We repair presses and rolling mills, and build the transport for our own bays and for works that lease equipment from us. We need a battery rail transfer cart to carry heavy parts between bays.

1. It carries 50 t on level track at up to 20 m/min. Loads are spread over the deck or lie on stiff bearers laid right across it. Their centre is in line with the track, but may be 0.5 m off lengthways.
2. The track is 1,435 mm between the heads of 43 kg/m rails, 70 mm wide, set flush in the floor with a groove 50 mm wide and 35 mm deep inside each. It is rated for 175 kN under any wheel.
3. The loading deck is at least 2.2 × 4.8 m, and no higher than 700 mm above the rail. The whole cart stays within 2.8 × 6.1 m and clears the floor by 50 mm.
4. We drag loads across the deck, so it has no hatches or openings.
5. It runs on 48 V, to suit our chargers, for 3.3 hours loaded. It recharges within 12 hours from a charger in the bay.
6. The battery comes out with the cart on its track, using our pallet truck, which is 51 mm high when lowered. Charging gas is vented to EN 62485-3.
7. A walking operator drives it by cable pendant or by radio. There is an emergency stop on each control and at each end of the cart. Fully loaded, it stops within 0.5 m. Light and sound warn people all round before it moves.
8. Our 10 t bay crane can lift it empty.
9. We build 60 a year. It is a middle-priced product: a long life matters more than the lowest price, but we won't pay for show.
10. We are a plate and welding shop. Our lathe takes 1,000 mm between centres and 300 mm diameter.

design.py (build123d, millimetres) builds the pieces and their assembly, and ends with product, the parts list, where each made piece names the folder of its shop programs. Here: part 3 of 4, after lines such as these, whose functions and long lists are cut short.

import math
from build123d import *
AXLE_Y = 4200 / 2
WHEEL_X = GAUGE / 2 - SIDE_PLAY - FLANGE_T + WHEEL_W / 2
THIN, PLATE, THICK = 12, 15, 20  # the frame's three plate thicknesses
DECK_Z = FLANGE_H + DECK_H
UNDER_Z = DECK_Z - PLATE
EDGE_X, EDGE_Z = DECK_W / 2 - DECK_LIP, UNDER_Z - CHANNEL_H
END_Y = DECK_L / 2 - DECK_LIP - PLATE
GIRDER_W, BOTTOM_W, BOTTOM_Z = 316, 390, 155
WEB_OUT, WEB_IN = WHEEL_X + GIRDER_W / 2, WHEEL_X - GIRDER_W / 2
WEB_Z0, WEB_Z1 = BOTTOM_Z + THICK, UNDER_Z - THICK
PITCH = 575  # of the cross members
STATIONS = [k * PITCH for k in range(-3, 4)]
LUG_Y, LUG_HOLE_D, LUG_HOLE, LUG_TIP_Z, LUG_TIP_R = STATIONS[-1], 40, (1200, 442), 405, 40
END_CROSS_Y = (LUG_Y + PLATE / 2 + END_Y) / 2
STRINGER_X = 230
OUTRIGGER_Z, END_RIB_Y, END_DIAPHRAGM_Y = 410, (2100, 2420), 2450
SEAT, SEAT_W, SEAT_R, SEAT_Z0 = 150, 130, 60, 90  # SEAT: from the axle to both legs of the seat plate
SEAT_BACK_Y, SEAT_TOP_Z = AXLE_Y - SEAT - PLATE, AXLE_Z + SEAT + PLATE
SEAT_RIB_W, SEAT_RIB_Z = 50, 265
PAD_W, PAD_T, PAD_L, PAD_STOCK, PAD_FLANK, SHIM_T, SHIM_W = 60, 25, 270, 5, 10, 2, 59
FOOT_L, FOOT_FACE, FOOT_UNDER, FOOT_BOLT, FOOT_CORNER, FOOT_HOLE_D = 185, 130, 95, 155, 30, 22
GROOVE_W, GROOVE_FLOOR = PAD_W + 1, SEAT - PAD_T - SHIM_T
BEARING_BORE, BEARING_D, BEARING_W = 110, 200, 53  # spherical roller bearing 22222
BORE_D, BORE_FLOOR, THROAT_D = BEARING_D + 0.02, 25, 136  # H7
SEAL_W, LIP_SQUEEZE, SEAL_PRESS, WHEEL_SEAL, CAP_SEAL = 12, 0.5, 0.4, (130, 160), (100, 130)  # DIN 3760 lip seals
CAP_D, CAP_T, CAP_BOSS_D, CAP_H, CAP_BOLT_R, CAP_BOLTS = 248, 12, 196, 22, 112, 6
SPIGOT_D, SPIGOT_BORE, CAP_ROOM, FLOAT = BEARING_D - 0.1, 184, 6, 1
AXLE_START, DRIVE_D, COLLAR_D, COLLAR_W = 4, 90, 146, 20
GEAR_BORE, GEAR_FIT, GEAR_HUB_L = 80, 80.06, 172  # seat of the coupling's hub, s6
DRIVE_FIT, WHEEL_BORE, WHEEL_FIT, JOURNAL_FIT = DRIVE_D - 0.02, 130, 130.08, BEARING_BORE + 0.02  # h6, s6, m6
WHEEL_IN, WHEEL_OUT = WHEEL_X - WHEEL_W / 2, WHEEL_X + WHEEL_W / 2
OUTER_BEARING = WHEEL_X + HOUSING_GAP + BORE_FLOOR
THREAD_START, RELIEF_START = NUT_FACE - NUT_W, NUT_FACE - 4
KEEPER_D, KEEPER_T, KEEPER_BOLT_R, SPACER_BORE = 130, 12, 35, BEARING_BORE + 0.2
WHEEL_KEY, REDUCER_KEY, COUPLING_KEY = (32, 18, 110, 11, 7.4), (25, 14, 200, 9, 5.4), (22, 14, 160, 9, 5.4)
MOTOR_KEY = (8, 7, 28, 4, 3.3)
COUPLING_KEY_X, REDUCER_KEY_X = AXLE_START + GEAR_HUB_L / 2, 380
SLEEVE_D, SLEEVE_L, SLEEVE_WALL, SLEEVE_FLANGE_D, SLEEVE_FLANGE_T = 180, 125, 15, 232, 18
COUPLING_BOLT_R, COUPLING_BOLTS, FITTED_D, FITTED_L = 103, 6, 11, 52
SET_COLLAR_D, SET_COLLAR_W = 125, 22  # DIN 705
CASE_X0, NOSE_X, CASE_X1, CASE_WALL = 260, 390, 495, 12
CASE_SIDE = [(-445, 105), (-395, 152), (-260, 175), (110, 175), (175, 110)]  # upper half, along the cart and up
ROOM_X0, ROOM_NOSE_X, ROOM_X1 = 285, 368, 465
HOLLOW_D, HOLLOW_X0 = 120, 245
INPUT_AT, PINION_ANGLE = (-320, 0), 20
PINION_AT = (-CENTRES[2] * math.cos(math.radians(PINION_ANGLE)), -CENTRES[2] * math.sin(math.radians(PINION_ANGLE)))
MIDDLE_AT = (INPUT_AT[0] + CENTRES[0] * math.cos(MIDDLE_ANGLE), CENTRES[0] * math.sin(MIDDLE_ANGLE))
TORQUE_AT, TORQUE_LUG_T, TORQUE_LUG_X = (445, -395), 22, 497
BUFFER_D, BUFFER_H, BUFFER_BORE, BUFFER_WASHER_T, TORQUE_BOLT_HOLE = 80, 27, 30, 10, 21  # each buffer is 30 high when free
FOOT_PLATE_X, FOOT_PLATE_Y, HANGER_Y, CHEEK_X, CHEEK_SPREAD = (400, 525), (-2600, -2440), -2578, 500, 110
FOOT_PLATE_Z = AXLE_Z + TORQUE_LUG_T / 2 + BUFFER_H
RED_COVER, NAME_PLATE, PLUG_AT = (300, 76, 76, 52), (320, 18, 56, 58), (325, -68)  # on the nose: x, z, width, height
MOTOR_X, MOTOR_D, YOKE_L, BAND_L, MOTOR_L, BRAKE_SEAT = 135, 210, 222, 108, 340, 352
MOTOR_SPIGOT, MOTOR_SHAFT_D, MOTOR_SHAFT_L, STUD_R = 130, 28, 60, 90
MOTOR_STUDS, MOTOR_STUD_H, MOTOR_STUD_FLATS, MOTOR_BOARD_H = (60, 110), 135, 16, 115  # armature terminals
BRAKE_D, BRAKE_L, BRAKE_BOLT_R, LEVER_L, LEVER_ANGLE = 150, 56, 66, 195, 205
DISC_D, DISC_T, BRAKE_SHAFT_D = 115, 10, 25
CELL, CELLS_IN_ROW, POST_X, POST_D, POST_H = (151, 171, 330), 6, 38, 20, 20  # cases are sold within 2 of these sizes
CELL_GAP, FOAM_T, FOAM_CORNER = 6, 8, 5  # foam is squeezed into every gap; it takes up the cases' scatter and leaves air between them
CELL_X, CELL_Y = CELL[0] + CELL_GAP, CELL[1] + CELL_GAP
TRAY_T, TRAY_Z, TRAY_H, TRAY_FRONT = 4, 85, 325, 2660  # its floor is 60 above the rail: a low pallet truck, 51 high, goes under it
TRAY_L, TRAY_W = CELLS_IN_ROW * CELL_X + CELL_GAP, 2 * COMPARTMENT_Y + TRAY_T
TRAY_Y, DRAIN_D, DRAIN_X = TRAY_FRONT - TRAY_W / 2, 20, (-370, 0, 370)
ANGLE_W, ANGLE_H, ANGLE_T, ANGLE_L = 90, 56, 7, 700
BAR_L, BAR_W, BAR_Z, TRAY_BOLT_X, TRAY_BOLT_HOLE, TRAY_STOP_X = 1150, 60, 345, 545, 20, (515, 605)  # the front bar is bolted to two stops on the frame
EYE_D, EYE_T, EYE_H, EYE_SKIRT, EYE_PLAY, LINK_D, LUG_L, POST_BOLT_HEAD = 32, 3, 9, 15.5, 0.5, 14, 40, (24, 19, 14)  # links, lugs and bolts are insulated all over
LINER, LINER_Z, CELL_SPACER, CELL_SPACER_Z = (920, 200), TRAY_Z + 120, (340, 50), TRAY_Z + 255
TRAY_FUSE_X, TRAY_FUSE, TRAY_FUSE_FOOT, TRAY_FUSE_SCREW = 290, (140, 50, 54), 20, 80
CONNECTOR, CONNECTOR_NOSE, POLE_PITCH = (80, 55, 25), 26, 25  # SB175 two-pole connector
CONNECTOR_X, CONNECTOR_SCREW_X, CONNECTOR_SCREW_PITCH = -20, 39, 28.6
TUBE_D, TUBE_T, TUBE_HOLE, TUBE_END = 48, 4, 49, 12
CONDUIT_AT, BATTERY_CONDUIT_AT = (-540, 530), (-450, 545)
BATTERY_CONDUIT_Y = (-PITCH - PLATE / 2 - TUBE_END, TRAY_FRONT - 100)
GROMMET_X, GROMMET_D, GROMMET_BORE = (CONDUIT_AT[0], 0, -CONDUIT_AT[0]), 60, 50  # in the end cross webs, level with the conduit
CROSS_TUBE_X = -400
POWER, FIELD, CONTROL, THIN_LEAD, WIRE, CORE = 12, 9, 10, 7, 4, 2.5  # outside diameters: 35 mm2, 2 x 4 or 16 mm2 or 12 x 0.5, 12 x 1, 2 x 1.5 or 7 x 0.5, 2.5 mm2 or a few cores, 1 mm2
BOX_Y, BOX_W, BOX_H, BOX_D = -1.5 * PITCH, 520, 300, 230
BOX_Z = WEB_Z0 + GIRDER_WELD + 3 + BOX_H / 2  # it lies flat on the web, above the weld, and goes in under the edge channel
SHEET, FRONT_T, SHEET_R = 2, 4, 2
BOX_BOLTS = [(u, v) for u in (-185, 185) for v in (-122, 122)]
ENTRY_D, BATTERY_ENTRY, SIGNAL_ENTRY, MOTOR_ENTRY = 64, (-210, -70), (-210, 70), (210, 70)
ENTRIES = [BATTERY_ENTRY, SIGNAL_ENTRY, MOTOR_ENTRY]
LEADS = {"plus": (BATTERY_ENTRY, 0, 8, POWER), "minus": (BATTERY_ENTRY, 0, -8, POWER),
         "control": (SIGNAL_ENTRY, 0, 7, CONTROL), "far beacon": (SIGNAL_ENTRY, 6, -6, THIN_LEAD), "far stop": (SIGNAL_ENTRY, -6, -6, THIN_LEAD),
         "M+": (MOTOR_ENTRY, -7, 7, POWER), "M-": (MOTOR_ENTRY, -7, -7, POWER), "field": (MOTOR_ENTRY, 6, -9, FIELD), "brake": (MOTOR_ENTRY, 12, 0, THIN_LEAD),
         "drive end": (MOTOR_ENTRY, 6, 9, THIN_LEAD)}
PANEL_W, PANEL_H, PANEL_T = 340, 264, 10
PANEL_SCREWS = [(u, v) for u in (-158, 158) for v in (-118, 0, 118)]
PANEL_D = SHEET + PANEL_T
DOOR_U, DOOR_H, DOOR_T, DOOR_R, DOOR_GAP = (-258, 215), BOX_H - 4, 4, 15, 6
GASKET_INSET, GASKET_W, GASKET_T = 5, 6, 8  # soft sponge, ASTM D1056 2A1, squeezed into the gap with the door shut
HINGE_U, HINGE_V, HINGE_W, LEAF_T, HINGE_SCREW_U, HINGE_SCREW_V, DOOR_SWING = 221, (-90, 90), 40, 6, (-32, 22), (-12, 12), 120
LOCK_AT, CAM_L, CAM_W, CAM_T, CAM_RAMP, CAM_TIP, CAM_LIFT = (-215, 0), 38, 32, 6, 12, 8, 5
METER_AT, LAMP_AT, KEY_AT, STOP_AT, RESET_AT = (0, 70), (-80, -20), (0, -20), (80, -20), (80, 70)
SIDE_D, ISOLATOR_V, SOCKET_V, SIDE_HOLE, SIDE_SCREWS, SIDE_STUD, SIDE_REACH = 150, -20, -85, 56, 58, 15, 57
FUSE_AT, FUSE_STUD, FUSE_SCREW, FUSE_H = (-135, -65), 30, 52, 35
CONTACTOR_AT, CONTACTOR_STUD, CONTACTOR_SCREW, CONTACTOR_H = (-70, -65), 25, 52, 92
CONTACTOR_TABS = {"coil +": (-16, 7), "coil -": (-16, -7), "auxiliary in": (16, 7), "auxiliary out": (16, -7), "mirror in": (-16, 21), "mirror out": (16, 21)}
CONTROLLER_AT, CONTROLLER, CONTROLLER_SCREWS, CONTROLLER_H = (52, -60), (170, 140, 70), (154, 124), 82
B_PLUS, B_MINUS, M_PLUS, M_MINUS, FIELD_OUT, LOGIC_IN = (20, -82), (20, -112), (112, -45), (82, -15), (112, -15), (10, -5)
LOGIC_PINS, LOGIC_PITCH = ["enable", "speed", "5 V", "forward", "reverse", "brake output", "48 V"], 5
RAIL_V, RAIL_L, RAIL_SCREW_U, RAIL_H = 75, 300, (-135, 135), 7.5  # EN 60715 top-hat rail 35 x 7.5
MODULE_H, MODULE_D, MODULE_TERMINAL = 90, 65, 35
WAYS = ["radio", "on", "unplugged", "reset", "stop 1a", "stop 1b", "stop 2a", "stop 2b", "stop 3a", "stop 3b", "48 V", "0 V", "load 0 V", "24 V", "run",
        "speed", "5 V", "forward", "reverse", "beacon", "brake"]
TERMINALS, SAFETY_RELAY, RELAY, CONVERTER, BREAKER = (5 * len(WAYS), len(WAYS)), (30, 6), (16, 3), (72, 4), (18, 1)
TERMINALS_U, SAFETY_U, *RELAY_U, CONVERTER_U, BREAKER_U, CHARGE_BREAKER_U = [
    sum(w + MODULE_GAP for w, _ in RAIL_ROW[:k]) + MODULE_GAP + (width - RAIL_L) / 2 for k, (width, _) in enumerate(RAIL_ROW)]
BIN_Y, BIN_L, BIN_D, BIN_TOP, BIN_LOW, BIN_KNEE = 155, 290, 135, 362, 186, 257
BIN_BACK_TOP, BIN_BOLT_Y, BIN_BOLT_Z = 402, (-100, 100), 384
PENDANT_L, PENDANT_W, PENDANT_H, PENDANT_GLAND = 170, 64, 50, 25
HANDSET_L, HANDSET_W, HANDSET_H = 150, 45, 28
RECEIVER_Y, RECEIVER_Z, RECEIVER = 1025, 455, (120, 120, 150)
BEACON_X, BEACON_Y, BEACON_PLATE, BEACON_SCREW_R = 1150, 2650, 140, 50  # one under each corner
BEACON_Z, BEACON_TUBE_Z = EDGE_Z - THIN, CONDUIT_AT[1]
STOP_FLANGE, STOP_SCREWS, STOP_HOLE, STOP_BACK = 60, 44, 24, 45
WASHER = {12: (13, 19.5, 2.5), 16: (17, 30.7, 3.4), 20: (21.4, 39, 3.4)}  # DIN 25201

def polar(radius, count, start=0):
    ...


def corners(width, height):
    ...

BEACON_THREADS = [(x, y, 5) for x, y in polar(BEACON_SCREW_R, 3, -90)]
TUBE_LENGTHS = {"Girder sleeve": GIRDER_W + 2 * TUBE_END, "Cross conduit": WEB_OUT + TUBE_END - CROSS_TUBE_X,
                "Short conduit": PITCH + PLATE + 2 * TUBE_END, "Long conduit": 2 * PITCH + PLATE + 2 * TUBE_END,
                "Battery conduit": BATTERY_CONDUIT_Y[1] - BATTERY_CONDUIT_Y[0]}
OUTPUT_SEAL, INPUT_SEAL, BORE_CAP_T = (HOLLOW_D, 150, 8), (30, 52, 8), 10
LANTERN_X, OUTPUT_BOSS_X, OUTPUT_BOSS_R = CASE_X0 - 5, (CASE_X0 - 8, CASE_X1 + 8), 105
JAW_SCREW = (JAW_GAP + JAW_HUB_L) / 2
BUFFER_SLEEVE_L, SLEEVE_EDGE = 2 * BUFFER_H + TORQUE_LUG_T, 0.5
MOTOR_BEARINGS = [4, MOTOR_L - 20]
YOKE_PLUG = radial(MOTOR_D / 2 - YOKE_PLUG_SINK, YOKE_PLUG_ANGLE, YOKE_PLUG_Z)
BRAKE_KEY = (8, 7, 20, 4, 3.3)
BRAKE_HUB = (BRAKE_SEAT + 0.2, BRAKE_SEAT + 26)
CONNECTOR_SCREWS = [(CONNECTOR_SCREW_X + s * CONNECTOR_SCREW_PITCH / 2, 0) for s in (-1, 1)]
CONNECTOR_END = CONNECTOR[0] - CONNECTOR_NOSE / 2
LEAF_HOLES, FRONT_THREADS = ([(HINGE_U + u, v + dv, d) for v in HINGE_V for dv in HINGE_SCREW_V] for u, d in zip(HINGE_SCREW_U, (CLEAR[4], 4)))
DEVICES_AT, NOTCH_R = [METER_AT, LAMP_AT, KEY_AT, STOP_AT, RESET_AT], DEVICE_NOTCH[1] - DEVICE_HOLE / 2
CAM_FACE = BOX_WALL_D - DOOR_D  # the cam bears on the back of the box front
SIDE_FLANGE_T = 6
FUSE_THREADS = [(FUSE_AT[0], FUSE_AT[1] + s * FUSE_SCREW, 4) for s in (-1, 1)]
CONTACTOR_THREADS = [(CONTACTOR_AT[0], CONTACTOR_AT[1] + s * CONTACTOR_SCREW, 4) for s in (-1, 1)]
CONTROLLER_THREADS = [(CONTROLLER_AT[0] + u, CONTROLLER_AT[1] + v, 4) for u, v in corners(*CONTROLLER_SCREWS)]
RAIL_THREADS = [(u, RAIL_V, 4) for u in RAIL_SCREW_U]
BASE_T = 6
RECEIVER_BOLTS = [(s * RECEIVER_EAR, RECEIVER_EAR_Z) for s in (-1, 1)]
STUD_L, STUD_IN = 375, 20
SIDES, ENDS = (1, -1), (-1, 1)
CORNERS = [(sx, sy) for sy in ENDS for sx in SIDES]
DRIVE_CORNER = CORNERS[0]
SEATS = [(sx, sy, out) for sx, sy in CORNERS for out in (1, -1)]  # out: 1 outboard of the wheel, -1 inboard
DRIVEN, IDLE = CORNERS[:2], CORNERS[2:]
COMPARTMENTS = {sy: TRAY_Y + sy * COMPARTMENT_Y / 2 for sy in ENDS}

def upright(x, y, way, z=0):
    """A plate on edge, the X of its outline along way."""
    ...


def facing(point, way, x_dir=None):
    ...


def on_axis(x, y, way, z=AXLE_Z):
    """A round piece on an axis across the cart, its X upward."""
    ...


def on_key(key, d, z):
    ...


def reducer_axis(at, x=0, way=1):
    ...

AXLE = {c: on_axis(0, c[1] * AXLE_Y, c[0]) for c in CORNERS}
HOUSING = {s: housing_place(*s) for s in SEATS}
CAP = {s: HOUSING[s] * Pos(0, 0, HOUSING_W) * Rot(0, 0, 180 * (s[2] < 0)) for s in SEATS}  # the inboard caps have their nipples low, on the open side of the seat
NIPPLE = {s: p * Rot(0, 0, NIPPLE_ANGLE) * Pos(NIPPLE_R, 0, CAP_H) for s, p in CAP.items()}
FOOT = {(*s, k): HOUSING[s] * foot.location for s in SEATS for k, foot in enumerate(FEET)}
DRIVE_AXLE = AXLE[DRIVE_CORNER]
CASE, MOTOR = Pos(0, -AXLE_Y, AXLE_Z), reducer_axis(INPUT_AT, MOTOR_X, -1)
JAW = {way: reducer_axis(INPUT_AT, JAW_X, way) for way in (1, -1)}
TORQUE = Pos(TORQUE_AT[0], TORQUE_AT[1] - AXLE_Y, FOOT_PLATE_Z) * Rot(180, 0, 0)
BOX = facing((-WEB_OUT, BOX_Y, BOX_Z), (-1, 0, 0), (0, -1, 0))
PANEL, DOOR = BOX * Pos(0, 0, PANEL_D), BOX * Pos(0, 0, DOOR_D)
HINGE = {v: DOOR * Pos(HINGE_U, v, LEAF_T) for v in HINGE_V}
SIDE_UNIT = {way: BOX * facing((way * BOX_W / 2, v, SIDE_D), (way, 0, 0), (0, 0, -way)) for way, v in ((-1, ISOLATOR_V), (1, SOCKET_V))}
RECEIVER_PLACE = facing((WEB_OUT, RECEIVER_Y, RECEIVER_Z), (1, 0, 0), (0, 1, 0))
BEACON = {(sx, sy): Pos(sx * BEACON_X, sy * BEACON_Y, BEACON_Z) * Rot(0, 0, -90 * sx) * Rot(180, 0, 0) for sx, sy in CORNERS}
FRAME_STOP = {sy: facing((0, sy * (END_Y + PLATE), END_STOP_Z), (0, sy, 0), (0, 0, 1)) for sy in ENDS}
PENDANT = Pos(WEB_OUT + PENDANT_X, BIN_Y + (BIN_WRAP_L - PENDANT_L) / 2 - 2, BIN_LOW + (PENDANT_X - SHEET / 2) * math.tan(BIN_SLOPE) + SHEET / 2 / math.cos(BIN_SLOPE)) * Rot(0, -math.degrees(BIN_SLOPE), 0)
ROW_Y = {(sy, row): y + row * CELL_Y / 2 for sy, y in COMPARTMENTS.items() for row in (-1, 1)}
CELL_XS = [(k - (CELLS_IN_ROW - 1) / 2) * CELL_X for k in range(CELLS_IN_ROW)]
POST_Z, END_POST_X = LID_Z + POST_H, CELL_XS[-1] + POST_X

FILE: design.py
FRONT_BAR = facing((0, TRAY_FRONT + THIN, BAR_Z), (0, 1, 0), (1, 0, 0))
CONNECTOR_PLACE, TRAY_FUSE_PLACE = FRONT_BAR * Pos(CONNECTOR_X, 0), FRONT_BAR * Pos(TRAY_FUSE_X, 0)
# The cells run in series to and fro along the four rows: plus comes out at the +X end of the front row, and minus at that of the back row
LUG = {sign: Pos(END_POST_X, ROW_Y[sign, sign], POST_Z) * Rot(0, 0, 90) for sign in (1, -1)}
NOSE = lambda x, z: CASE * facing((x, CASE_SIDE[0][0], z), (0, -1, 0), (1, 0, 0))
STRINGER_ZS = (UNDER_Z + EDGE_Z) / 2
BAYS = list(zip(STATIONS, STATIONS[1:]))
END_BAYS = [(sy * a, sy * b) for sy in ENDS for a, b in ((LUG_Y, END_CROSS_Y), (END_CROSS_Y, END_Y + PLATE / 2))]


def one(place):
    return {0: place}


def stringers(bays):
    return {(sx, bay): facing((sx * STRINGER_X, sum(bay) / 2, STRINGER_ZS), (0, sx, 0), (0, 0, 1)) for sx in SIDES for bay in bays}


def screws(place, points, z):
    return {k: place * Pos(p[0], p[1], z) for k, p in enumerate(points)}


def on_washers(seats, d):
    return {key: place * Pos(0, 0, WASHER[d][2]) for key, place in seats.items()}


KEEPER_SEAT = {(*c, k): p * Pos(x, y, OUTER_BEARING + BEARING_W + KEEPER_T) for c, p in AXLE.items() for k, (x, y) in enumerate(polar(KEEPER_BOLT_R, 3))}
HOUSING_SEAT = {f: p * Pos(-FOOT_BOLT, 0, FOOT_UNDER) * Rot(180, 0, 0) for f, p in FOOT.items()}
TORQUE_SEAT = one(TORQUE * Pos(0, 0, BUFFER_SLEEVE_L + BUFFER_WASHER_T))
TRAY_SEAT = {sx: FRONT_BAR * Pos(sx * TRAY_BOLT_X, 0) for sx in SIDES}
COUPLING_SEAT = screws(DRIVE_AXLE, polar(COUPLING_BOLT_R, COUPLING_BOLTS), 0)
FOAM_FACE = CELL_GAP / 2 - FOAM_T / 2  # from the middle of a gap: each piece of foam is glued on one side, and drawn into the other
GRIPS = {"Battery cable grip": BATTERY_ENTRY, "Signal cable grip": SIGNAL_ENTRY, "Motor cable grip": MOTOR_ENTRY}

at = {
    "Deck plate": one(Pos(0, 0, DECK_Z - PLATE / 2)),
    "Top flange": {sx: Pos(sx * WHEEL_X, 0, UNDER_Z - THICK / 2) for sx in SIDES},
    "Bottom flange": {sx: Pos(sx * WHEEL_X, 0, BOTTOM_Z + THICK / 2) for sx in SIDES},
    "Bin side web": one(upright(WEB_OUT - THIN / 2, 0, (0, 1, 0))),
    "Bin side inner web": one(upright(WEB_IN + THIN / 2, 0, (0, 1, 0))),
    "Box side web": one(upright(THIN / 2 - WEB_OUT, 0, (0, 1, 0))),
    "Box side inner web": one(upright(-WEB_IN - THIN / 2, 0, (0, 1, 0))),
    "Diaphragm": {(sx, y): upright(sx * WHEEL_X, y, (1, 0, 0)) for sx in SIDES for y in STATIONS},
    "End diaphragm": {(sx, sy): upright(sx * WHEEL_X, sy * END_DIAPHRAGM_Y, (1, 0, 0)) for sx, sy in CORNERS},
    "Cross web": {y: upright(0, y, (1, 0, 0)) for y in STATIONS},
    "End cross web": {sy: upright(0, sy * END_CROSS_Y, (1, 0, 0)) for sy in ENDS},
    "Cross flange": {y: Pos(0, y, WEB_Z0 + THICK / 2) for y in STATIONS},
    "Stringer": stringers(BAYS),
    "End stringer": stringers(END_BAYS),
    "Edge channel": {sx: facing((sx * EDGE_X, 0, STRINGER_ZS), (0, -sx, 0), (0, 0, 1)) for sx in SIDES},
    "End plate": one(upright(0, -END_Y - PLATE / 2, (1, 0, 0))),
    "Far end plate": one(upright(0, END_Y + PLATE / 2, (1, 0, 0))),
    "Outrigger": {(sx, y): upright(0, y, (sx, 0, 0)) for sx in SIDES for y in STATIONS[1:-1]},
    "End rib": {(sx, sy, y): upright(0, sy * y, (sx, 0, 0)) for sx, sy in CORNERS for y in END_RIB_Y},
    "Lifting lug": {(sx, sy): upright(0, sy * LUG_Y, (sx, 0, 0)) for sx, sy in CORNERS},
    "Seat plate": {(sx, sy, out): upright(sx * (WHEEL_X + out * GIRDER_W / 2), 0, (0, sy, 0)) for sx, sy, out in SEATS},
    "Seat rib": {(sx, sy, out): Pos(sx * (WHEEL_X + out * (GIRDER_W + SEAT_RIB_W) / 2), sy * (SEAT_BACK_Y + LUG_Y + THICK / 2) / 2, SEAT_RIB_Z) for sx, sy, out in SEATS},
    "Seat gusset": {(sx, sy, out): upright(sx * (WHEEL_X + out * (GIRDER_W - THIN) / 2), 0, (0, sy, 0)) for sx, sy, out in SEATS},
    "Bearing pad": {f: p * Pos(0, 0, SEAT - PAD_T) for f, p in FOOT.items()},
    "Torque foot": one(Pos(0, 0, FOOT_PLATE_Z + THICK / 2)),
    "Torque hanger": one(upright(0, HANGER_Y, (1, 0, 0))),
    "Torque cheek": one(upright(CHEEK_X, 0, (0, 1, 0))),
    "Tray stop": {sx: upright(0, TRAY_FRONT - THICK / 2, (sx, 0, 0)) for sx in SIDES},
    "Beacon plate": {(sx, sy): Pos(sx * BEACON_X, sy * BEACON_Y, BEACON_Z + THIN / 2) * Rot(0, 0, -90 * sx) for sx, sy in CORNERS},
    "Girder sleeve": {(u, v): on_axis(-WHEEL_X, BOX_Y - u, 1, BOX_Z + v) for u, v in ENTRIES} | {(sx, sy): on_axis(sx * WHEEL_X, sy * BEACON_Y, 1, BEACON_TUBE_Z) for sx, sy in CORNERS},
    "Cross conduit": one(on_axis(CROSS_TUBE_X + TUBE_LENGTHS["Cross conduit"] / 2, RECEIVER_Y, 1, RECEIVER_Z)),
    "Short conduit": {sy: facing((CONDUIT_AT[0], sy * (LUG_Y - PITCH / 2), CONDUIT_AT[1]), (0, 1, 0)) for sy in ENDS},
    "Long conduit": one(facing((CONDUIT_AT[0], 0, CONDUIT_AT[1]), (0, 1, 0))),
    "Battery conduit": one(facing((BATTERY_CONDUIT_AT[0], sum(BATTERY_CONDUIT_Y) / 2, BATTERY_CONDUIT_AT[1]), (0, 1, 0))),
    "Grommet": {(sy, x): facing((x, sy * END_CROSS_Y, CONDUIT_AT[1]), (0, -1, 0)) for sy, xs in ((-1, GROMMET_X[:1]), (1, GROMMET_X)) for x in xs},
    "Wheel": {c: p * Pos(0, 0, WHEEL_X) for c, p in AXLE.items()},
    "Drive half axle": {DRIVE_CORNER: AXLE[DRIVE_CORNER]},
    "Half axle": {c: AXLE[c] for c in DRIVEN[1:]},
    "Stub axle": {c: AXLE[c] for c in IDLE},
    "Wheel key": {c: p * on_key(WHEEL_KEY, WHEEL_BORE, WHEEL_X) for c, p in AXLE.items()},
    "Coupling key": {c: AXLE[c] * on_key(COUPLING_KEY, GEAR_BORE, COUPLING_KEY_X) for c in DRIVEN},
    "Reducer key": one(AXLE[DRIVE_CORNER] * on_key(REDUCER_KEY, DRIVE_D, REDUCER_KEY_X)),
    "Coupling hub": {c: AXLE[c] for c in DRIVEN},
    "Coupling sleeve": {c: AXLE[c] for c in DRIVEN},
    "Coupling bolt": {k: p * Rot(180, 0, 0) * Pos(0, 0, SLEEVE_FLANGE_T) for k, p in COUPLING_SEAT.items()},
    "Coupling nut": {k: p * Pos(0, 0, SLEEVE_FLANGE_T) for k, p in COUPLING_SEAT.items()},
    "Set collar": one(AXLE[DRIVE_CORNER] * Pos(0, 0, HOLLOW_X0 - SET_COLLAR_W / 2)),
    "Collar screw": one(AXLE[DRIVE_CORNER] * facing((0, -DRIVE_FIT / 2 - 16, HOLLOW_X0 - SET_COLLAR_W / 2), (0, -1, 0))),
    "Wheel spacer": {c: p * Pos(0, 0, WHEEL_OUT) for c, p in AXLE.items()},
    "Axle keeper": {c: p * Pos(0, 0, OUTER_BEARING + BEARING_W) for c, p in AXLE.items()},
    "Keeper washer": KEEPER_SEAT,
    "Keeper bolt": on_washers(KEEPER_SEAT, 12),
    "Lock nut": {c: p * Pos(0, 0, THREAD_START) for c, p in AXLE.items()},
    "Bearing housing": HOUSING,
    "Bearing outer ring": {s: p * Pos(0, 0, BORE_FLOOR + FLOAT * (s[2] < 0)) for s, p in HOUSING.items()},
    "Bearing inner ring": {s: p * Pos(0, 0, BORE_FLOOR + FLOAT * (s[2] < 0)) for s, p in HOUSING.items()},
    # The wheel seals' lips face the wheel: fresh grease goes through the bearing and lifts them, so that air and spent grease get out and dirt stays out
    "Wheel seal": {s: p * Pos(0, 0, SEAL_W) * Rot(180, 0, 0) for s, p in HOUSING.items()},
    "Blind cap": {s: p for s, p in CAP.items() if s[2] > 0},
    "Inner blind cap": {(*c, -1): CAP[(*c, -1)] for c in IDLE},
    "Through cap": {(*c, -1): CAP[(*c, -1)] for c in DRIVEN},
    "Cap seal": {(*c, -1): CAP[(*c, -1)] * Pos(0, 0, CAP_ROOM + SEAL_W) * Rot(180, 0, 0) for c in DRIVEN},
    "Cap bolt": {(*s, k): p * Pos(x, y, CAP_T) for s, p in CAP.items() for k, (x, y) in enumerate(polar(CAP_BOLT_R, CAP_BOLTS, 45))},
    "Grease nipple": {s: p for s, p in NIPPLE.items() if s[2] > 0},
    "Angled nipple": {s: p for s, p in NIPPLE.items() if s[2] < 0},

    "Shim": {f: p * Pos(0, 0, GROOVE_FLOOR + SHIM_T / 2) for f, p in FOOT.items()},
    "Housing washer": HOUSING_SEAT,
    "Housing bolt": on_washers(HOUSING_SEAT, 20),
    "Reducer case": one(CASE),
    "Reducer input shaft": one(reducer_axis(INPUT_AT)),
    "Reducer middle shaft": one(reducer_axis(MIDDLE_AT)),
    "Reducer pinion shaft": one(reducer_axis(PINION_AT)),
    "Reducer output shaft": one(reducer_axis((0, 0))),
    "Reducer small bearing": {way: reducer_axis(INPUT_AT, x, way) for x, way in ((ROOM_X0, -1), (ROOM_NOSE_X, 1))},
    "Reducer middle bearing": {way: reducer_axis(MIDDLE_AT, x, way) for x, way in ((ROOM_X0, -1), (ROOM_NOSE_X, 1))},
    "Reducer pinion bearing": {way: reducer_axis(PINION_AT, x, way) for x, way in ((ROOM_X0, -1), (ROOM_X1, 1))},
    "Reducer output bearing": {way: reducer_axis((0, 0), x, way) for x, way in ((ROOM_X0, -1), (ROOM_X1, 1))},
    "Reducer output seal": {way: reducer_axis((0, 0), x, way) for x, way in zip(OUTPUT_BOSS_X, (1, -1))},
    "Reducer input seal": one(reducer_axis(INPUT_AT, LANTERN_X)),
    "Reducer bore cap": one(reducer_axis(PINION_AT, CASE_X1 - BORE_CAP_T)),
    "Reducer filler cover": one(NOSE(*RED_COVER[:2]) * Pos(0, 0, 2)),
    "Reducer rating plate": one(NOSE(*NAME_PLATE[:2]) * Pos(0, 0, 0.5)),
    "Reducer oil plug": one(NOSE(*PLUG_AT)),
    "Torque buffer": {k: TORQUE * Pos(0, 0, k * (BUFFER_H + TORQUE_LUG_T)) for k in (0, 1)},
    "Buffer sleeve": one(TORQUE),
    "Buffer washer": one(TORQUE * Pos(0, 0, BUFFER_SLEEVE_L + BUFFER_WASHER_T / 2)),
    "Torque washer": TORQUE_SEAT,
    "Torque bolt": on_washers(TORQUE_SEAT, 20),
    "Motor stator": one(MOTOR),
    "Motor rotor": one(MOTOR),
    "Motor bearing": {z: MOTOR * Pos(0, 0, z) for z in MOTOR_BEARINGS},
    "Commutator band": one(MOTOR),
    "Motor rating plate": one(MOTOR),
    "Yoke plug": one(MOTOR * YOKE_PLUG.location),
    "Terminal boot": {z: MOTOR * Plane.YZ.location * Pos(0, z, MOTOR_BOARD_H) for z in MOTOR_STUDS},
    "Motor stud": screws(MOTOR, polar(STUD_R, 4, 45), STUD_L - STUD_IN),
    "Motor nut": screws(MOTOR, polar(STUD_R, 4, 45), MOTOR_L),
    "Jaw hub": JAW,
    "Jaw spider": one(JAW[1]),
    "Jaw key": {way: p * on_key(MOTOR_KEY, MOTOR_SHAFT_D, JAW_SCREW) for way, p in JAW.items()},
    "Jaw screw": {way: p * facing((-MOTOR_SHAFT_D / 2 - 16, 0, JAW_SCREW), (-1, 0, 0)) for way, p in JAW.items()},
    "Brake magnet": one(MOTOR),
    "Brake disc": one(MOTOR),
    "Brake lever": one(MOTOR),
    "Brake key": one(MOTOR * on_key(BRAKE_KEY, BRAKE_SHAFT_D, sum(BRAKE_HUB) / 2)),
    "Brake screw": screws(MOTOR, polar(BRAKE_BOLT_R, 3, 60), BRAKE_SEAT + BRAKE_L - 8),
    "Tray shell": one(upright(0, TRAY_Y, (0, 1, 0))),
    "Tray partition": one(upright(0, TRAY_Y, (1, 0, 0))),
    "Tray end": {sx: upright(sx * (TRAY_L + TRAY_T) / 2, TRAY_Y, (0, 1, 0)) for sx in SIDES},
    "Tray angle": {sx: facing((sx * (TRAY_L / 2 + TRAY_T), TRAY_Y, SEAT_TOP_Z + ANGLE_T), (0, sx, 0), (sx, 0, 0)) for sx in SIDES},
    "Front bar": one(FRONT_BAR * Pos(0, 0, -THIN / 2)),
    "Tray liner": {(sy, s): upright(0, y + s * CELL_Y + (s or -1) * FOAM_FACE, (1, 0, 0), LINER_Z) for sy, y in COMPARTMENTS.items() for s in (-1, 0, 1)},
    "Cell spacer": {(sy, k): upright((k - CELLS_IN_ROW / 2) * CELL_X + FOAM_FACE * (1 if k else -1), y, (0, 1, 0), CELL_SPACER_Z) for sy, y in COMPARTMENTS.items() for k in range(CELLS_IN_ROW + 1)},
    "Battery socket": one(CONNECTOR_PLACE),
    "Battery plug": one(CONNECTOR_PLACE * Pos(0, 0, CONNECTOR[2]) * Rot(0, 180, 0)),
    "Connector screw": screws(CONNECTOR_PLACE, CONNECTOR_SCREWS, CONNECTOR[2]),
    "Tray fuse": one(TRAY_FUSE_PLACE),
    "Fuse screw": screws(TRAY_FUSE_PLACE, [(s * TRAY_FUSE_SCREW, 0) for s in (-1, 1)], BASE_T),
    "Tray washer": TRAY_SEAT,
    "Tray bolt": on_washers(TRAY_SEAT, 16),
    "Cell": {(*row, x): Pos(x, y, TRAY_Z + TRAY_T) * Rot(0, 0, 90 + 90 * row[1]) for row, y in ROW_Y.items() for x in CELL_XS},
    "Cell link": {(*row, x): Pos(x + CELL_X / 2, y, POST_Z) for row, y in ROW_Y.items() for x in CELL_XS[:-1]},
    "Row link": {sy: Pos(-END_POST_X, y, POST_Z) * Rot(0, 0, 90) for sy, y in COMPARTMENTS.items()},
    "Middle link": one(Pos(END_POST_X, TRAY_Y, POST_Z) * Rot(0, 0, 90)),
    "Cable lug": LUG,
    "Post bolt": {(*row, x, s): Pos(x + s * POST_X, y, POST_Z + EYE_T) for row, y in ROW_Y.items() for x in CELL_XS for s in (-1, 1)},
    "Box shell": one(upright(-WEB_OUT, BOX_Y, (-1, 0, 0), BOX_Z)),
    "Isolator side": one(upright(-WEB_OUT, BOX_Y + (BOX_W - SHEET) / 2, (-1, 0, 0), BOX_Z)),
    "Socket side": one(upright(-WEB_OUT, BOX_Y - (BOX_W - SHEET) / 2, (-1, 0, 0), BOX_Z)),
    "Box front": one(BOX * Pos(0, 0, BOX_D - FRONT_T / 2)),
    "Box bolt": screws(BOX, BOX_BOLTS, SHEET),
    "Mounting panel": one(PANEL * Pos(0, 0, -PANEL_T / 2)),
    "Panel screw": screws(PANEL, PANEL_SCREWS, 0),
    "Main fuse": one(PANEL * Pos(*FUSE_AT)),
    "Contactor": one(PANEL * Pos(*CONTACTOR_AT)),
    "Speed controller": one(PANEL * Pos(*CONTROLLER_AT)),
    "Gear screw": screws(PANEL, FUSE_THREADS + CONTACTOR_THREADS + CONTROLLER_THREADS, BASE_T),
    "DIN rail": one(PANEL * Pos(0, RAIL_V)),
    "Rail screw": screws(PANEL, RAIL_THREADS, 1),
    "Terminal block": one(PANEL * Pos(TERMINALS_U, RAIL_V)),
    "Safety relay": one(PANEL * Pos(SAFETY_U, RAIL_V)),
    "Relay": {u: PANEL * Pos(u, RAIL_V) for u in RELAY_U},
    "Converter": one(PANEL * Pos(CONVERTER_U, RAIL_V)),
    "Control breaker": one(PANEL * Pos(BREAKER_U, RAIL_V)),
    "Charge breaker": one(PANEL * Pos(CHARGE_BREAKER_U, RAIL_V)),
    "Isolator": one(SIDE_UNIT[-1]),
    "Charging socket": one(SIDE_UNIT[1]),
    "Socket cap": one(SIDE_UNIT[1]),
    "Side screw": {(way, k): p for way in (-1, 1) for k, p in screws(SIDE_UNIT[way], corners(SIDE_SCREWS, SIDE_SCREWS), SIDE_FLANGE_T).items()},
    "Side nut": {(way, k): p * Rot(180, 0, 0) for way in (-1, 1) for k, p in screws(SIDE_UNIT[way], corners(SIDE_SCREWS, SIDE_SCREWS), -SHEET).items()},
    **{name: one(BOX * Pos(*entry, TUBE_END)) for name, entry in GRIPS.items()},
    "Door": one(DOOR),
    "Door gasket": one(DOOR * Pos(0, 0, -DOOR_T - GASKET_T / 2)),
    "Hinge base": HINGE,
    "Hinge leaf": HINGE,
    "Leaf screw": screws(DOOR, LEAF_HOLES, LEAF_T),
    "Leaf nut": {k: p * Rot(180, 0, 0) for k, p in screws(DOOR, LEAF_HOLES, -DOOR_T).items()},
    "Hinge screw": screws(BOX, FRONT_THREADS, BOX_D + LEAF_T),
    "Lock housing": one(DOOR * Pos(*LOCK_AT)),
    "Lock insert": one(DOOR * Pos(*LOCK_AT)),
    "Lock cam": one(DOOR * Pos(*LOCK_AT, CAM_FACE)),
    "Cam screw": one(DOOR * Pos(*LOCK_AT, CAM_FACE - CAM_T) * Rot(180, 0, 0)),
    "Battery meter": one(DOOR * Pos(*METER_AT)),
    "Pilot lamp": one(DOOR * Pos(*LAMP_AT)),
    "Key switch": one(DOOR * Pos(*KEY_AT)),
    "Stop button": one(DOOR * Pos(*STOP_AT)),
    "Reset button": one(DOOR * Pos(*RESET_AT)),
    "Panel nut": screws(DOOR, [LOCK_AT, *DEVICES_AT], -DOOR_T),
    "Bin wrap": one(upright(WEB_OUT, BIN_Y, (1, 0, 0))),
    "Bin side": {s: upright(WEB_OUT, BIN_Y + s * (BIN_L - SHEET) / 2, (1, 0, 0)) for s in (-1, 1)},
    "Bin bolt": {y: facing((WEB_OUT + SHEET, BIN_Y + y, BIN_BOLT_Z), (1, 0, 0)) for y in BIN_BOLT_Y},
    "Pendant": one(PENDANT),
    "Radio handset": one(PENDANT * Pos((PENDANT_W + HANDSET_W) / 2, 0)),
    "Radio receiver": one(RECEIVER_PLACE),
    "Receiver bolt": screws(RECEIVER_PLACE, RECEIVER_BOLTS, 4),
    "Beacon base": BEACON,
    "Beacon lens": BEACON,
    "Beacon screw": {(*c, k): p * Pos(x, -y, BASE_T) for c, p in BEACON.items() for k, (x, y, _) in enumerate(BEACON_THREADS)},
    "Frame stop": FRAME_STOP,
    "Stop screw": {(sy, k): p * Pos(x, y, BASE_T) for sy, p in FRAME_STOP.items() for k, (x, y) in enumerate(corners(STOP_SCREWS, STOP_SCREWS))},
}
at["Conduit bush"] = {(name, key, end): place * facing((0, 0, end * length / 2), (0, 0, end)) for name, length in TUBE_LENGTHS.items() for key, place in at[name].items()
                      for end in ENDS if end > 0 or key not in ENTRIES}


def placed(name, piece):
    return [place * piece for place in at[name].values()]


def the(name, key=0):
    """The name of one copy."""
    return f"{name}-{list(at[name]).index(key) + 1}"


def every(*names, key=()):
    """The names of all copies of these pieces, or of those whose key begins so."""
    return [the(name, k) for name in names for k in at[name] if (k if isinstance(k, tuple) else (k,))[:len(key)] == key]


def axle_name(corner):
    return every("Drive half axle", "Half axle", "Stub axle", key=corner)[0]


# ---- Joins
WEBS = {(1, 1): "Bin side web-1", (1, -1): "Bin side inner web-1", (-1, 1): "Box side web-1", (-1, -1): "Box side inner web-1"}
DECK, END_PLATES = "Deck plate-1", {-1: "End plate-1", 1: "Far end plate-1"}
CHANNELS = {1: "Edge channel-1", -1: "Edge channel-2"}


def cross_member(y):
    if y in STATIONS:
        return the("Cross web", y)
    sy = 1 if y > 0 else -1
    return the("End cross web", sy) if abs(y) == END_CROSS_Y else END_PLATES[sy]


def welds():
    """Fillet welds, MAG on the frame and the tray and TIG on thin sheet: each copy, and what it is welded to."""
    seams = {name: [DECK] for name in every("Top flange", "End plate", "Far end plate")}
    for (sx, _), web in WEBS.items():
        seams[web] = [the("Top flange", sx), the("Bottom flange", sx), *END_PLATES.values()]
    for name in ("Diaphragm", "End diaphragm"):
        seams |= {the(name, k): [the("Top flange", k[0]), WEBS[k[0], 1], WEBS[k[0], -1]] for k in at[name]}
    seams |= {name: [DECK, WEBS[1, -1], WEBS[-1, -1]] for name in every("Cross web", "End cross web")}
    seams |= {the("Cross flange", y): [the("Cross web", y), WEBS[1, -1], WEBS[-1, -1]] for y in STATIONS}
    for name in ("Stringer", "End stringer"):
        seams |= {the(name, k): [DECK, *map(cross_member, k[1])] for k in at[name]}
    seams |= {name: [DECK, *END_PLATES.values()] for name in CHANNELS.values()}
    for name in ("Outrigger", "End rib", "Lifting lug"):
        seams |= {the(name, k): [DECK, WEBS[k[0], 1], CHANNELS[k[0]]] for k in at[name]}
    for sx, sy, out in SEATS:
        seat, web, flange = the("Seat plate", (sx, sy, out)), WEBS[sx, out], the("Bottom flange", sx)
        seams[seat] = [web, flange, END_PLATES[sy], *(every("End rib", key=(sx, sy)) if out > 0 else [])]
        seams[the("Seat rib", (sx, sy, out))] = [web, seat]
        seams[the("Seat gusset", (sx, sy, out))] = [flange, seat]
        seams |= {pad: [seat] for pad in every("Bearing pad", key=(sx, sy, out))}
    seams |= {"Torque cheek-1": [DECK, "Torque foot-1"], "Torque hanger-1": [DECK, "Torque foot-1", "Torque cheek-1"]}
    seams |= {the("Beacon plate", c): [CHANNELS[c[0]]] for c in CORNERS}
    seams |= {the("Tray stop", sx): [the("Seat plate", (sx, 1, -1))] for sx in SIDES}
    seams |= {the("Girder sleeve", k): [WEBS[k[0] if k in CORNERS else -1, out] for out in (1, -1)] for k in at["Girder sleeve"]}
    seams |= {"Cross conduit-1": [WEBS[1, 1], WEBS[1, -1]], "Long conduit-1": [the("Cross web", y) for y in STATIONS[2:5]]}
    seams["Battery conduit-1"] = [*map(cross_member, STATIONS[2:]), cross_member(END_CROSS_Y)]
    seams |= {the("Short conduit", sy): [the("Cross web", sy * y) for y in STATIONS[-2:]] for sy in ENDS}
    seams |= {the("Tray end", sx): ["Tray shell-1", "Tray partition-1", the("Tray angle", sx)] for sx in SIDES}
    seams["Tray shell-1"] = ["Tray partition-1", "Front bar-1"]
    seams |= {"Box shell-1": ["Isolator side-1", "Socket side-1", "Box front-1"], "Box front-1": ["Isolator side-1", "Socket side-1"], "Bin wrap-1": every("Bin side")}
    return [[a, b, "weld"] for a, others in seams.items() for b in others]


def other_joins():
    joins = [[the(name, c), axle_name(c), "press"] for name in ("Wheel", "Coupling hub") for c in at[name]]
    for s in SEATS:
        joins += [[the("Bearing inner ring", s), axle_name(s[:2]), "press"], [the("Wheel seal", s), the("Bearing housing", s), "press"]]
    joins += [[the("Cap seal", s), the("Through cap", s), "press"] for s in at["Cap seal"]]
    joins += [[the("Grommet", k), the("End cross web", k[0]), "snap"] for k in at["Grommet"]]
    joins += [[name, "Motor stator-1", "press"] for name in every("Terminal boot")]
    joins += [[the("Conduit bush", k), the(*k[:2]), "press"] for k in at["Conduit bush"]]
    joins += [[the(name), the("Girder sleeve", entry), "press"] for name, entry in GRIPS.items()]
    joins += [[the("Tray liner", (sy, s)), {sy: "Tray shell-1", -sy: "Tray partition-1", 0: the("Cell", (sy, -1, CELL_XS[2]))}[s], "glue"] for sy, s in at["Tray liner"]]
    joins += [[the("Cell spacer", (sy, k)), the("Cell", (sy, -1, CELL_XS[k])) if 0 < k < CELLS_IN_ROW else the("Tray end", 1 if k else -1), "glue"] for sy, k in at["Cell spacer"]]
    joins += [[name, "Tray shell-1", "rests"] for name in every("Cell")]
    joins += [[name, "DIN rail-1", "snap"] for name in RAIL_UNITS]
    return joins + [["Door gasket-1", "Door-1", "glue"], ["Pendant-1", "Bin wrap-1", "rests"], ["Radio handset-1", "Bin wrap-1", "rests"], ["Radio handset-1", "Pendant-1", "rests"]]


RAIL_UNITS = every("Terminal block", "Safety relay", "Relay", "Converter", "Control breaker", "Charge breaker")
REDUCER_PARTS = every(*[name for name in at if name.startswith("Reducer ") and name != "Reducer key"])
MOTOR_PARTS = every("Motor stator", "Motor rotor", "Motor bearing", "Commutator band", "Motor rating plate", "Yoke plug")
DOOR_DEVICES = every("Battery meter", "Pilot lamp", "Key switch", "Stop button", "Reset button")


def turning(corner):
    """What turns with one wheel."""
    return [axle_name(corner), *every("Wheel", "Wheel key", "Coupling key", "Coupling hub", "Coupling sleeve", "Wheel spacer", "Axle keeper", "Keeper washer", "Keeper bolt",
                                      "Lock nut", "Bearing inner ring", key=corner)]


# ---- Order of assembly; the frame is welded upside down, so most pieces come from below
BELOW, ABOVE, BOX_SIDE = (0, 0, -1), (0, 0, 1), (-1, 0, 0)


def put(names, way=None, travel=None):
    step = {"put": [names] if isinstance(names, str) else names}
    return step | {"from": list(way), "travel": travel} if way else step


def axial(name, travel, key=(), back=1):
    """Steps for fasteners, each along its own axis."""
    ways = {}
    for copy, (k, place) in zip(every(name), at[name].items()):
        if copy in every(name, key=key):
            ways.setdefault(tuple(round(back * v, 3) + 0 for v in place.z_axis.direction), []).append(copy)
    return [put(names, way, travel) for way, names in ways.items()]


def group(name, *steps):
    return {"group": name, "steps": list(steps)}


def frame_steps():
    steps = [put(DECK), put(every("Top flange"), BELOW, 60), put(every("Diaphragm", "End diaphragm"), BELOW, 60)]
    steps += [put(list(WEBS.values()), BELOW, 480), put(every("Cross web"), BELOW, 480)]
    steps += [put("Long conduit-1", (0, 1, 0), 3400), *[put(the("Short conduit", sy), (0, sy, 0), 1700) for sy in ENDS]]
    steps += [put(every("End cross web"), BELOW, 480), put("Battery conduit-1", (0, 1, 0), 3400), put(every("Stringer", "End stringer"), BELOW, 480)]
    bin_sleeves = every("Girder sleeve", key=(1,))
    steps += [put([name for name in every("Girder sleeve") if name not in bin_sleeves], BOX_SIDE, 700), put(bin_sleeves, (1, 0, 0), 700), put("Cross conduit-1", (1, 0, 0), 1700)]
    steps += [put(every("Cross flange"), BELOW, 60), put(every("Outrigger", "End rib", "Lifting lug"), BELOW, 480)]
    steps += [put(every("Bottom flange"), BELOW, 60), put(every("Seat plate"), BELOW, 400), put(every("Seat gusset"), BELOW, 80)]
    steps += [put(the("Seat rib", s), (s[0] * s[2], 0, 0), 80) for s in SEATS]
    steps += [put(CHANNELS[sx], (sx, 0, 0), 100) for sx in SIDES]
    steps += [put(every("Bearing pad"), BELOW, 400), put("Torque cheek-1", BELOW, 480), put("Torque hanger-1", BELOW, 480), put("Torque foot-1", BELOW, 300)]
    steps += [put(END_PLATES[sy], (0, sy, 0), 60) for sy in ENDS]
    return steps + [put(every("Beacon plate", "Tray stop"), BELOW, 400)]


def wheel_steps(corner):
    """A half axle or a stub axle, with its wheel between two housings."""
    sx, sy = corner
    outward, inward, outer, inner, tag = (sx, 0, 0), (-sx, 0, 0), (*corner, 1), (*corner, -1), CORNERS.index(corner) + 1
    steps = []
    for seat, way, back in ((outer, outward, inward), (inner, inward, outward)):
        steps.append(group(f"housing {SEATS.index(seat) + 1}", put(the("Bearing housing", seat)), put(the("Wheel seal", seat), back, 20),
                           put([the("Bearing outer ring", seat), the("Bearing inner ring", seat)], way, 90)))
    if corner in DRIVEN:
        steps.append(group(f"through cap {tag}", put(the("Through cap", inner)), put(the("Cap seal", inner), outward, 40)))
    inner_cap, reach = (f"@through cap {tag}", 600) if corner in DRIVEN else (the("Inner blind cap", inner), 60)
    steps.append(group(
        f"wheel {tag}", put(axle_name(corner)), put(the("Wheel key", corner), ABOVE, 40), put(the("Wheel", corner), outward, 260), put(the("Wheel spacer", corner), outward, 130),
        put(f"@housing {SEATS.index(outer) + 1}", outward, 100), put(the("Axle keeper", corner), outward, 40), *axial("Keeper washer", 20, corner), *axial("Keeper bolt", 50, corner),
        put(the("Blind cap", outer), outward, 40), put(f"@housing {SEATS.index(inner) + 1}", inward, reach + 80), put(the("Lock nut", corner), inward, reach),
        put(inner_cap, inward, reach), *axial("Cap bolt", 40, corner), *axial("Grease nipple", 20, corner), *axial("Angled nipple", 20, corner),
        *[put(the("Shim", f), tuple(round(v) for v in FOOT[f].z_axis.direction), 20) for f in FOOT if f[:2] == corner]))
    return steps


def drive_steps():
    motor = group("motor", put(MOTOR_PARTS), put(the("Jaw key", -1), ABOVE, 20), put(the("Jaw hub", -1), (1, 0, 0), 60), *axial("Jaw screw", 30, (-1,)), put("Brake key-1", ABOVE, 20),
                  put(every("Terminal boot"), ABOVE, 30))
    drive = group("drive", put(REDUCER_PARTS), {"put": [the("Jaw key", 1)], "path": [[0, 0, 10], [-140, 0, 0]]}, put(the("Jaw hub", 1), BOX_SIDE, 140), *axial("Jaw screw", 100, (1,)),
                  put("Jaw spider-1", BOX_SIDE, 100), put(every("Motor stud"), BOX_SIDE, 40), put("@motor", BOX_SIDE, 450), put(every("Motor nut"), BOX_SIDE, 60),
                  put(every("Brake magnet", "Brake disc", "Brake lever"), BOX_SIDE, 60), *axial("Brake screw", 80))
    return [motor, drive]


def wheelset_steps():
    """Each wheel goes onto its own pads, a driven one with its half of the coupling pressed on."""
    steps = []
    for corner in DRIVEN:
        tag, inward, drive = CORNERS.index(corner) + 1, (-corner[0], 0, 0), []
        steps += wheel_steps(corner)
        if corner == DRIVE_CORNER:
            steps += drive_steps()
            drive = [put("Reducer key-1", ABOVE, 30), put("@drive", inward, 520), put("Set collar-1", inward, 260), *axial("Collar screw", 30), put(the("Torque buffer", 0), ABOVE, 40)]
        steps += [group(f"half {tag}", put(f"@wheel {tag}"), *drive, put(the("Coupling key", corner), ABOVE, 30), put(every("Coupling hub", "Coupling sleeve", key=corner), inward, 190)),
                  put(f"@half {tag}", BELOW, 520)]
    for corner in IDLE:
        steps += [*wheel_steps(corner), put(f"@wheel {CORNERS.index(corner) + 1}", BELOW, 520)]
    return steps


def coupling_steps(name, reach):
    """Each bolt or nut comes up on its own side of the sleeve."""
    sides = {s: [the(name, k) for k, p in at[name].items() if s * (p.position.Y + AXLE_Y + 1) > 0] for s in ENDS}
    return [{"put": names, "path": [[reach, 0, 0], [0, s * 105, 0], [0, 0, -420]]} for s, names in sides.items()]


def tray_steps():
    """The tray is wheeled in from the far end on a low pallet truck, and set down on the seat plates."""
    far = (0, 1, 0)
    steps = [put("Tray shell-1"), put("Tray partition-1", ABOVE, 340), *[put(the(name, sx), (sx, 0, 0), 30) for name in ("Tray end", "Tray angle") for sx in SIDES], put("Front bar-1", far, 30)]
    for sy in ENDS:
        steps += [put([the("Tray liner", (sy, s)) for s in (-1, 1)], ABOVE, 360), put([the("Cell spacer", (sy, k)) for k in (0, CELLS_IN_ROW)], ABOVE, 140),
                  put(every("Cell", key=(sy, -1)), ABOVE, 370), put(the("Tray liner", (sy, 0)), ABOVE, 360), put(every("Cell", key=(sy, 1)), ABOVE, 370),
                  put([the("Cell spacer", (sy, k)) for k in range(1, CELLS_IN_ROW)], ABOVE, 140)]
    steps += [put(every("Cell link", "Row link", "Middle link", "Cable lug"), ABOVE, 30), *axial("Post bolt", 40), put("Tray fuse-1", far, 30), *axial("Fuse screw", 60)]
    steps += [put(every("Battery socket", "Battery plug"), far, 60), *axial("Connector screw", 60)]
    return [group("battery", *steps), put("@battery", far, 850), *axial("Tray washer", 90), *axial("Tray bolt", 120)]


def box_steps():
    inward = (1, 0, 0)
    return [
        group("panel", put("Mounting panel-1"), put(every("Main fuse", "Contactor", "Speed controller", "DIN rail"), BOX_SIDE, 30), *axial("Gear screw", 100), *axial("Rail screw", 30),
              put(RAIL_UNITS, BOX_SIDE, 30)),
        group("box", put("Box shell-1"), put("Isolator side-1", (0, 1, 0), 20), put("Socket side-1", (0, -1, 0), 20), put("Box front-1", BOX_SIDE, 20),
              *axial("Isolator", 80), *axial("Charging socket", 80), *axial("Side screw", 40), *axial("Socket cap", 20),
              *[{"put": every("Side nut", key=(way,)), "path": [[0, way * 70, 0], [-140, 0, 0]]} for way in (-1, 1)]),
        put(every(*GRIPS), BOX_SIDE, 30), put("@box", BOX_SIDE, 360), *axial("Box bolt", 260), put("@panel", BOX_SIDE, 360), *axial("Panel screw", 260),
        group("door", put("Door-1"), put("Door gasket-1", inward, 30), put(DOOR_DEVICES, BOX_SIDE, 60), put(["Lock housing-1", "Lock insert-1"], BOX_SIDE, 40),
              put(every("Panel nut"), inward, 60), put("Lock cam-1", inward, 20), *axial("Cam screw", 20),
              *[put([the("Hinge base", v), the("Hinge leaf", v)], BOX_SIDE, 40) for v in HINGE_V], *axial("Leaf screw", 30), *axial("Leaf nut", 20)),
        {"put": ["@door"], "path": [[0, -20, 0], [-150, 0, 0]]}, *axial("Hinge screw", 40)]


def order():
    steps = frame_steps() + [put(every("Grommet"), (0, -1, 0), 40)] + axial("Conduit bush", 20) + wheelset_steps() + axial("Housing washer", 20) + axial("Housing bolt", 70)
    steps += coupling_steps("Coupling bolt", -60) + coupling_steps("Coupling nut", 30)
    steps += [put("Buffer sleeve-1", BELOW, 120), put(the("Torque buffer", 1), BELOW, 60), put("Buffer washer-1", BELOW, 40), put("Torque washer-1", BELOW, 20), put("Torque bolt-1", BELOW, 130)]
    steps += tray_steps() + box_steps()
    steps += [group("bin", put("Bin wrap-1"), *[put(the("Bin side", s), (0, s, 0), 20) for s in (-1, 1)]), put("@bin", (1, 0, 0), 360), *axial("Bin bolt", 40)]
    steps += [{"put": ["Pendant-1"], "path": [[15, 0, 185], [330, 0, 0]]}, {"put": ["Radio handset-1"], "path": [[0, 0, 160], [330, 0, 0]]}]
    steps += [{"put": ["Radio receiver-1"], "path": [[45, 0, 0], [0, 0, -450]]}, *axial("Receiver bolt", 360)]
    steps += [put(every("Beacon base", "Beacon lens", key=c), BELOW, 200) for c in CORNERS]
    return steps + axial("Beacon screw", 30) + axial("Frame stop", 60) + axial("Stop screw", 40)


# ---- Cables
BEND = 3.5  # bend radius, in diameters
RED, BLACK, GREY = "red rubber", "black rubber", "dark grey plastic"


def cable(d, finish, *points, door=None):
    """A cable along straight runs with round bends; from the point numbered door on, it moves with the door."""
    points, stops = [Vector(p) for p in points], []
    runs = [b - a for a, b in zip(points, points[1:])]
    ways, rooms = [run.normalized() for run in runs], [run.length / (2 if 0 < k < len(runs) - 1 else 1) for k, run in enumerate(runs)]
    for k, point in enumerate(points):
        body = "door" if door is not None and k >= door else "frame"
        before, after = ways[max(k - 1, 0)], ways[min(k, len(ways) - 1)]
        cut = min(BEND * d * math.tan(math.radians(before.get_angle(after)) / 2), *rooms[max(k - 1, 0):k + 1])
        for spot, way in ((point - before * cut, before), (point + after * cut, after)):
            if not stops or (spot - Vector(stops[-1][1])).length > d / 2 or k == len(points) - 1 and stops.pop():
                stops.append([body, [round(v, 1) for v in spot], [round(v, 3) for v in way]])
    return {"d": d, "finish": finish, "through": stops}


def box(u, v, d):
    return (BOX * Pos(u, v, d)).position


def arch(a, b, top):
    """From one terminal to another, standing out to the depth top; terminals are (u, v, d)."""
    return box(*a), box(*a[:2], top), box(*b[:2], top), box(*b)


def row_of(module, u, side):
    """The terminals of a unit on the rail, from the left; side: 1 for its upper row, -1 for its lower."""
    width, ways = module
    return [(u + (k + 0.5 - ways / 2) * width / ways, RAIL_V + side * MODULE_TERMINAL, PANEL_D + MODULE_D) for k in range(ways)]


FUSE_IN, FUSE_OUT = [(FUSE_AT[0], FUSE_AT[1] + s * FUSE_STUD, PANEL_D + FUSE_H) for s in (1, -1)]
LINE_IN, LINE_OUT = [(CONTACTOR_AT[0], CONTACTOR_AT[1] + s * CONTACTOR_STUD, PANEL_D + CONTACTOR_H) for s in (1, -1)]
STUD = {name: (*p, PANEL_D + CONTROLLER_H) for name, p in (("B+", B_PLUS), ("B-", B_MINUS), ("M+", M_PLUS), ("M-", M_MINUS), ("field", FIELD_OUT))}
# Cables from outside land on the upper row of the terminal block, and the panel's own wires on the lower
FIELD_SIDE, PANEL_SIDE = [dict(zip(WAYS, row_of(TERMINALS, TERMINALS_U, s))) for s in (1, -1)]
# The two channels of the stop chain start and end on the safety relay's upper row
FIELD_SIDE |= dict(zip(("pulse a", "pulse b", "return a", "return b"), row_of(SAFETY_RELAY, SAFETY_U, 1)))
SIDE_U = BOX_W / 2 - SIDE_REACH


def from_box(name, sy, *inside, depth=None, conduit=CONDUIT_AT):
    """Out of the box through a sleeve, and up into a conduit that leads toward the end sy; also its x and z in that conduit."""
    (u, v), du, dv, _ = LEADS[name]
    x, y, z = conduit[0] - dv, BOX_Y - u - du, conduit[1] + sy * du
    return [*[box(*p) for p in inside], box(u + du, v + dv, depth or inside[-1][2]), (x, y, BOX_Z + v + dv), (x, y, z)], x, z


def battery_cables():
    """Plus runs through the tray's fuse and the connector to the isolator, and minus through the connector to B-."""
    face = TRAY_FRONT + THIN
    near, clear = face + CONNECTOR[2] / 2, face + TRAY_FUSE[2] / 2
    plus, minus = [(LUG[sign] * Pos(LUG_L, 0, EYE_T / 2)).position for sign in (1, -1)]
    fuse_in, fuse_out = [(TRAY_FUSE_X + s * TRAY_FUSE[0] / 2, clear, BAR_Z) for s in (1, -1)]
    lane, low = TRAY_L / 2 - 16, BAR_Z - TRAY_FUSE[1]

    def pole(sign, half):
        """Out of one pole of the connector; sign: 1 for plus, the upper pole; half: 1 for the tray's, -1 for the cart's."""
        return [(CONNECTOR_X + half * reach, near, BAR_Z + sign * POLE_PITCH / 2) for reach in (CONNECTOR_END, CONNECTOR_END + 40)]

    def main_lead(sign, name, finish, y, *inside, depth=None):
        start, x, z = from_box(name, 1, *inside, depth=depth, conduit=BATTERY_CONDUIT_AT)
        end = pole(sign, -1)[::-1]
        return cable(POWER, finish, *start, (x, y, z), (x, y, end[0][2]), *end)

    isolator_in = (-SIDE_U - 6, ISOLATOR_V - SIDE_STUD, SIDE_D - 7)
    return [cable(POWER, RED, plus, (plus.X, clear, plus.Z), (plus.X, clear, BAR_Z), fuse_in),
            cable(POWER, RED, fuse_out, (fuse_out[0] - 40, clear, BAR_Z), *pole(1, 1)[::-1]),
            cable(POWER, BLACK, minus, minus + Vector(0, 20), (lane, minus.Y + 90, minus.Z), (lane, clear, minus.Z), (lane, clear, low), (fuse_out[0] - 30, clear, low), *pole(-1, 1)[::-1]),
            main_lead(1, "plus", RED, near, isolator_in, (*isolator_in[:2], 105), depth=50),
            main_lead(-1, "minus", BLACK, near + 2 * POWER, STUD["B-"], (*B_MINUS, 178))]


def power_cables():
    charge_in, charge_out = [row_of(BREAKER, CHARGE_BREAKER_U, s)[0] for s in (-1, 1)]
    plus, minus = [(SIDE_U, SOCKET_V + s * SIDE_STUD, SIDE_D) for s in (1, -1)]
    return [cable(POWER, RED, box(-SIDE_U, ISOLATOR_V + SIDE_STUD, SIDE_D), box(*FUSE_IN[:2], SIDE_D), box(*FUSE_IN)),
            cable(POWER, RED, *arch(FUSE_OUT, LINE_IN, 160)),
            cable(POWER, RED, *arch(LINE_OUT, STUD["B+"], 148)),
            cable(FIELD, RED, *arch(LINE_IN, charge_in, 168)),
            cable(FIELD, RED, box(*charge_out), box(*charge_out[:2], 110), box(160, -20, 110), box(160, *plus[1:]), box(*plus)),
            cable(FIELD, BLACK, box(*minus), box(*B_MINUS, SIDE_D), box(*STUD["B-"])),
            cable(WIRE, RED, *arch(charge_in, row_of(BREAKER, BREAKER_U, -1)[0], 100))]

def panel_wires():
    """Each list is one potential, wired from terminal to terminal."""
    way, (breaker,) = PANEL_SIDE, row_of(BREAKER, BREAKER_U, 1)
    (plus_24, _, _, plus_48), (zero, _, _, minus) = [row_of(CONVERTER, CONVERTER_U, s) for s in (1, -1)]
    forward, reverse, release = [dict(zip(("coil +", "in 1", "in 2", "coil -", "out 1", "out 2"), row_of(RELAY, u, 1) + row_of(RELAY, u, -1))) for u in RELAY_U]
    tab = {name: (CONTACTOR_AT[0] + u, CONTACTOR_AT[1] + v, PANEL_D + CONTACTOR_H) for name, (u, v) in CONTACTOR_TABS.items()}
    logic = {name: (LOGIC_IN[0] + (k - (len(LOGIC_PINS) - 1) / 2) * LOGIC_PITCH, LOGIC_IN[1], PANEL_D + CONTROLLER_H) for k, name in enumerate(LOGIC_PINS)}
    safety = dict(zip(("supply", "0 V", "in 1", "out 1", "in 2", "out 2", "reset"), row_of(SAFETY_RELAY, SAFETY_U, -1) + row_of(SAFETY_RELAY, SAFETY_U, 1)[-1:]))
    nets = [[breaker, plus_48, logic["48 V"], way["48 V"]],
            [STUD["B-"], minus],
            [zero, reverse["coil -"], forward["coil -"], safety["0 V"], way["0 V"], tab["coil -"], way["load 0 V"]],
            [plus_24, reverse["in 2"], release["in 2"], forward["in 2"], safety["in 2"], way["24 V"], safety["in 1"], tab["auxiliary in"]],
            [way["on"], safety["supply"]], [way["reset"], tab["mirror in"]], [tab["mirror out"], safety["reset"]],
            [safety["out 1"], tab["coil +"]],
            [logic["enable"], way["run"], safety["out 2"], forward["in 1"], release["coil +"], reverse["in 1"]],
            [way["forward"], forward["coil +"]], [forward["out 1"], logic["forward"]],
            [way["reverse"], reverse["coil +"]], [reverse["out 1"], logic["reverse"]],
            [way["speed"], logic["speed"]], [way["5 V"], logic["5 V"]],
            [release["coil -"], logic["brake output"]],
            [tab["auxiliary out"], release["in 1"]], [release["out 1"], way["brake"]],
            [release["out 2"], reverse["out 2"], forward["out 2"], way["beacon"]]]
    pairs = [pair for net in nets for pair in zip(net, net[1:])]
    wires = [cable(CORE, GREY, *arch(a, b, max(a[2], b[2]) + 22 + 3 * (k % 4))) for k, (a, b) in enumerate(pairs)]
    for terminal, d in ((tab["auxiliary in"], SIDE_D - 14), (way["unplugged"], SIDE_D - 20)):  # the socket's interlock contact
        wires.append(cable(CORE, GREY, box(*terminal), box(*terminal[:2], d), box(150, SOCKET_V, d), box(SIDE_U + 12, SOCKET_V, d)))
    return wires
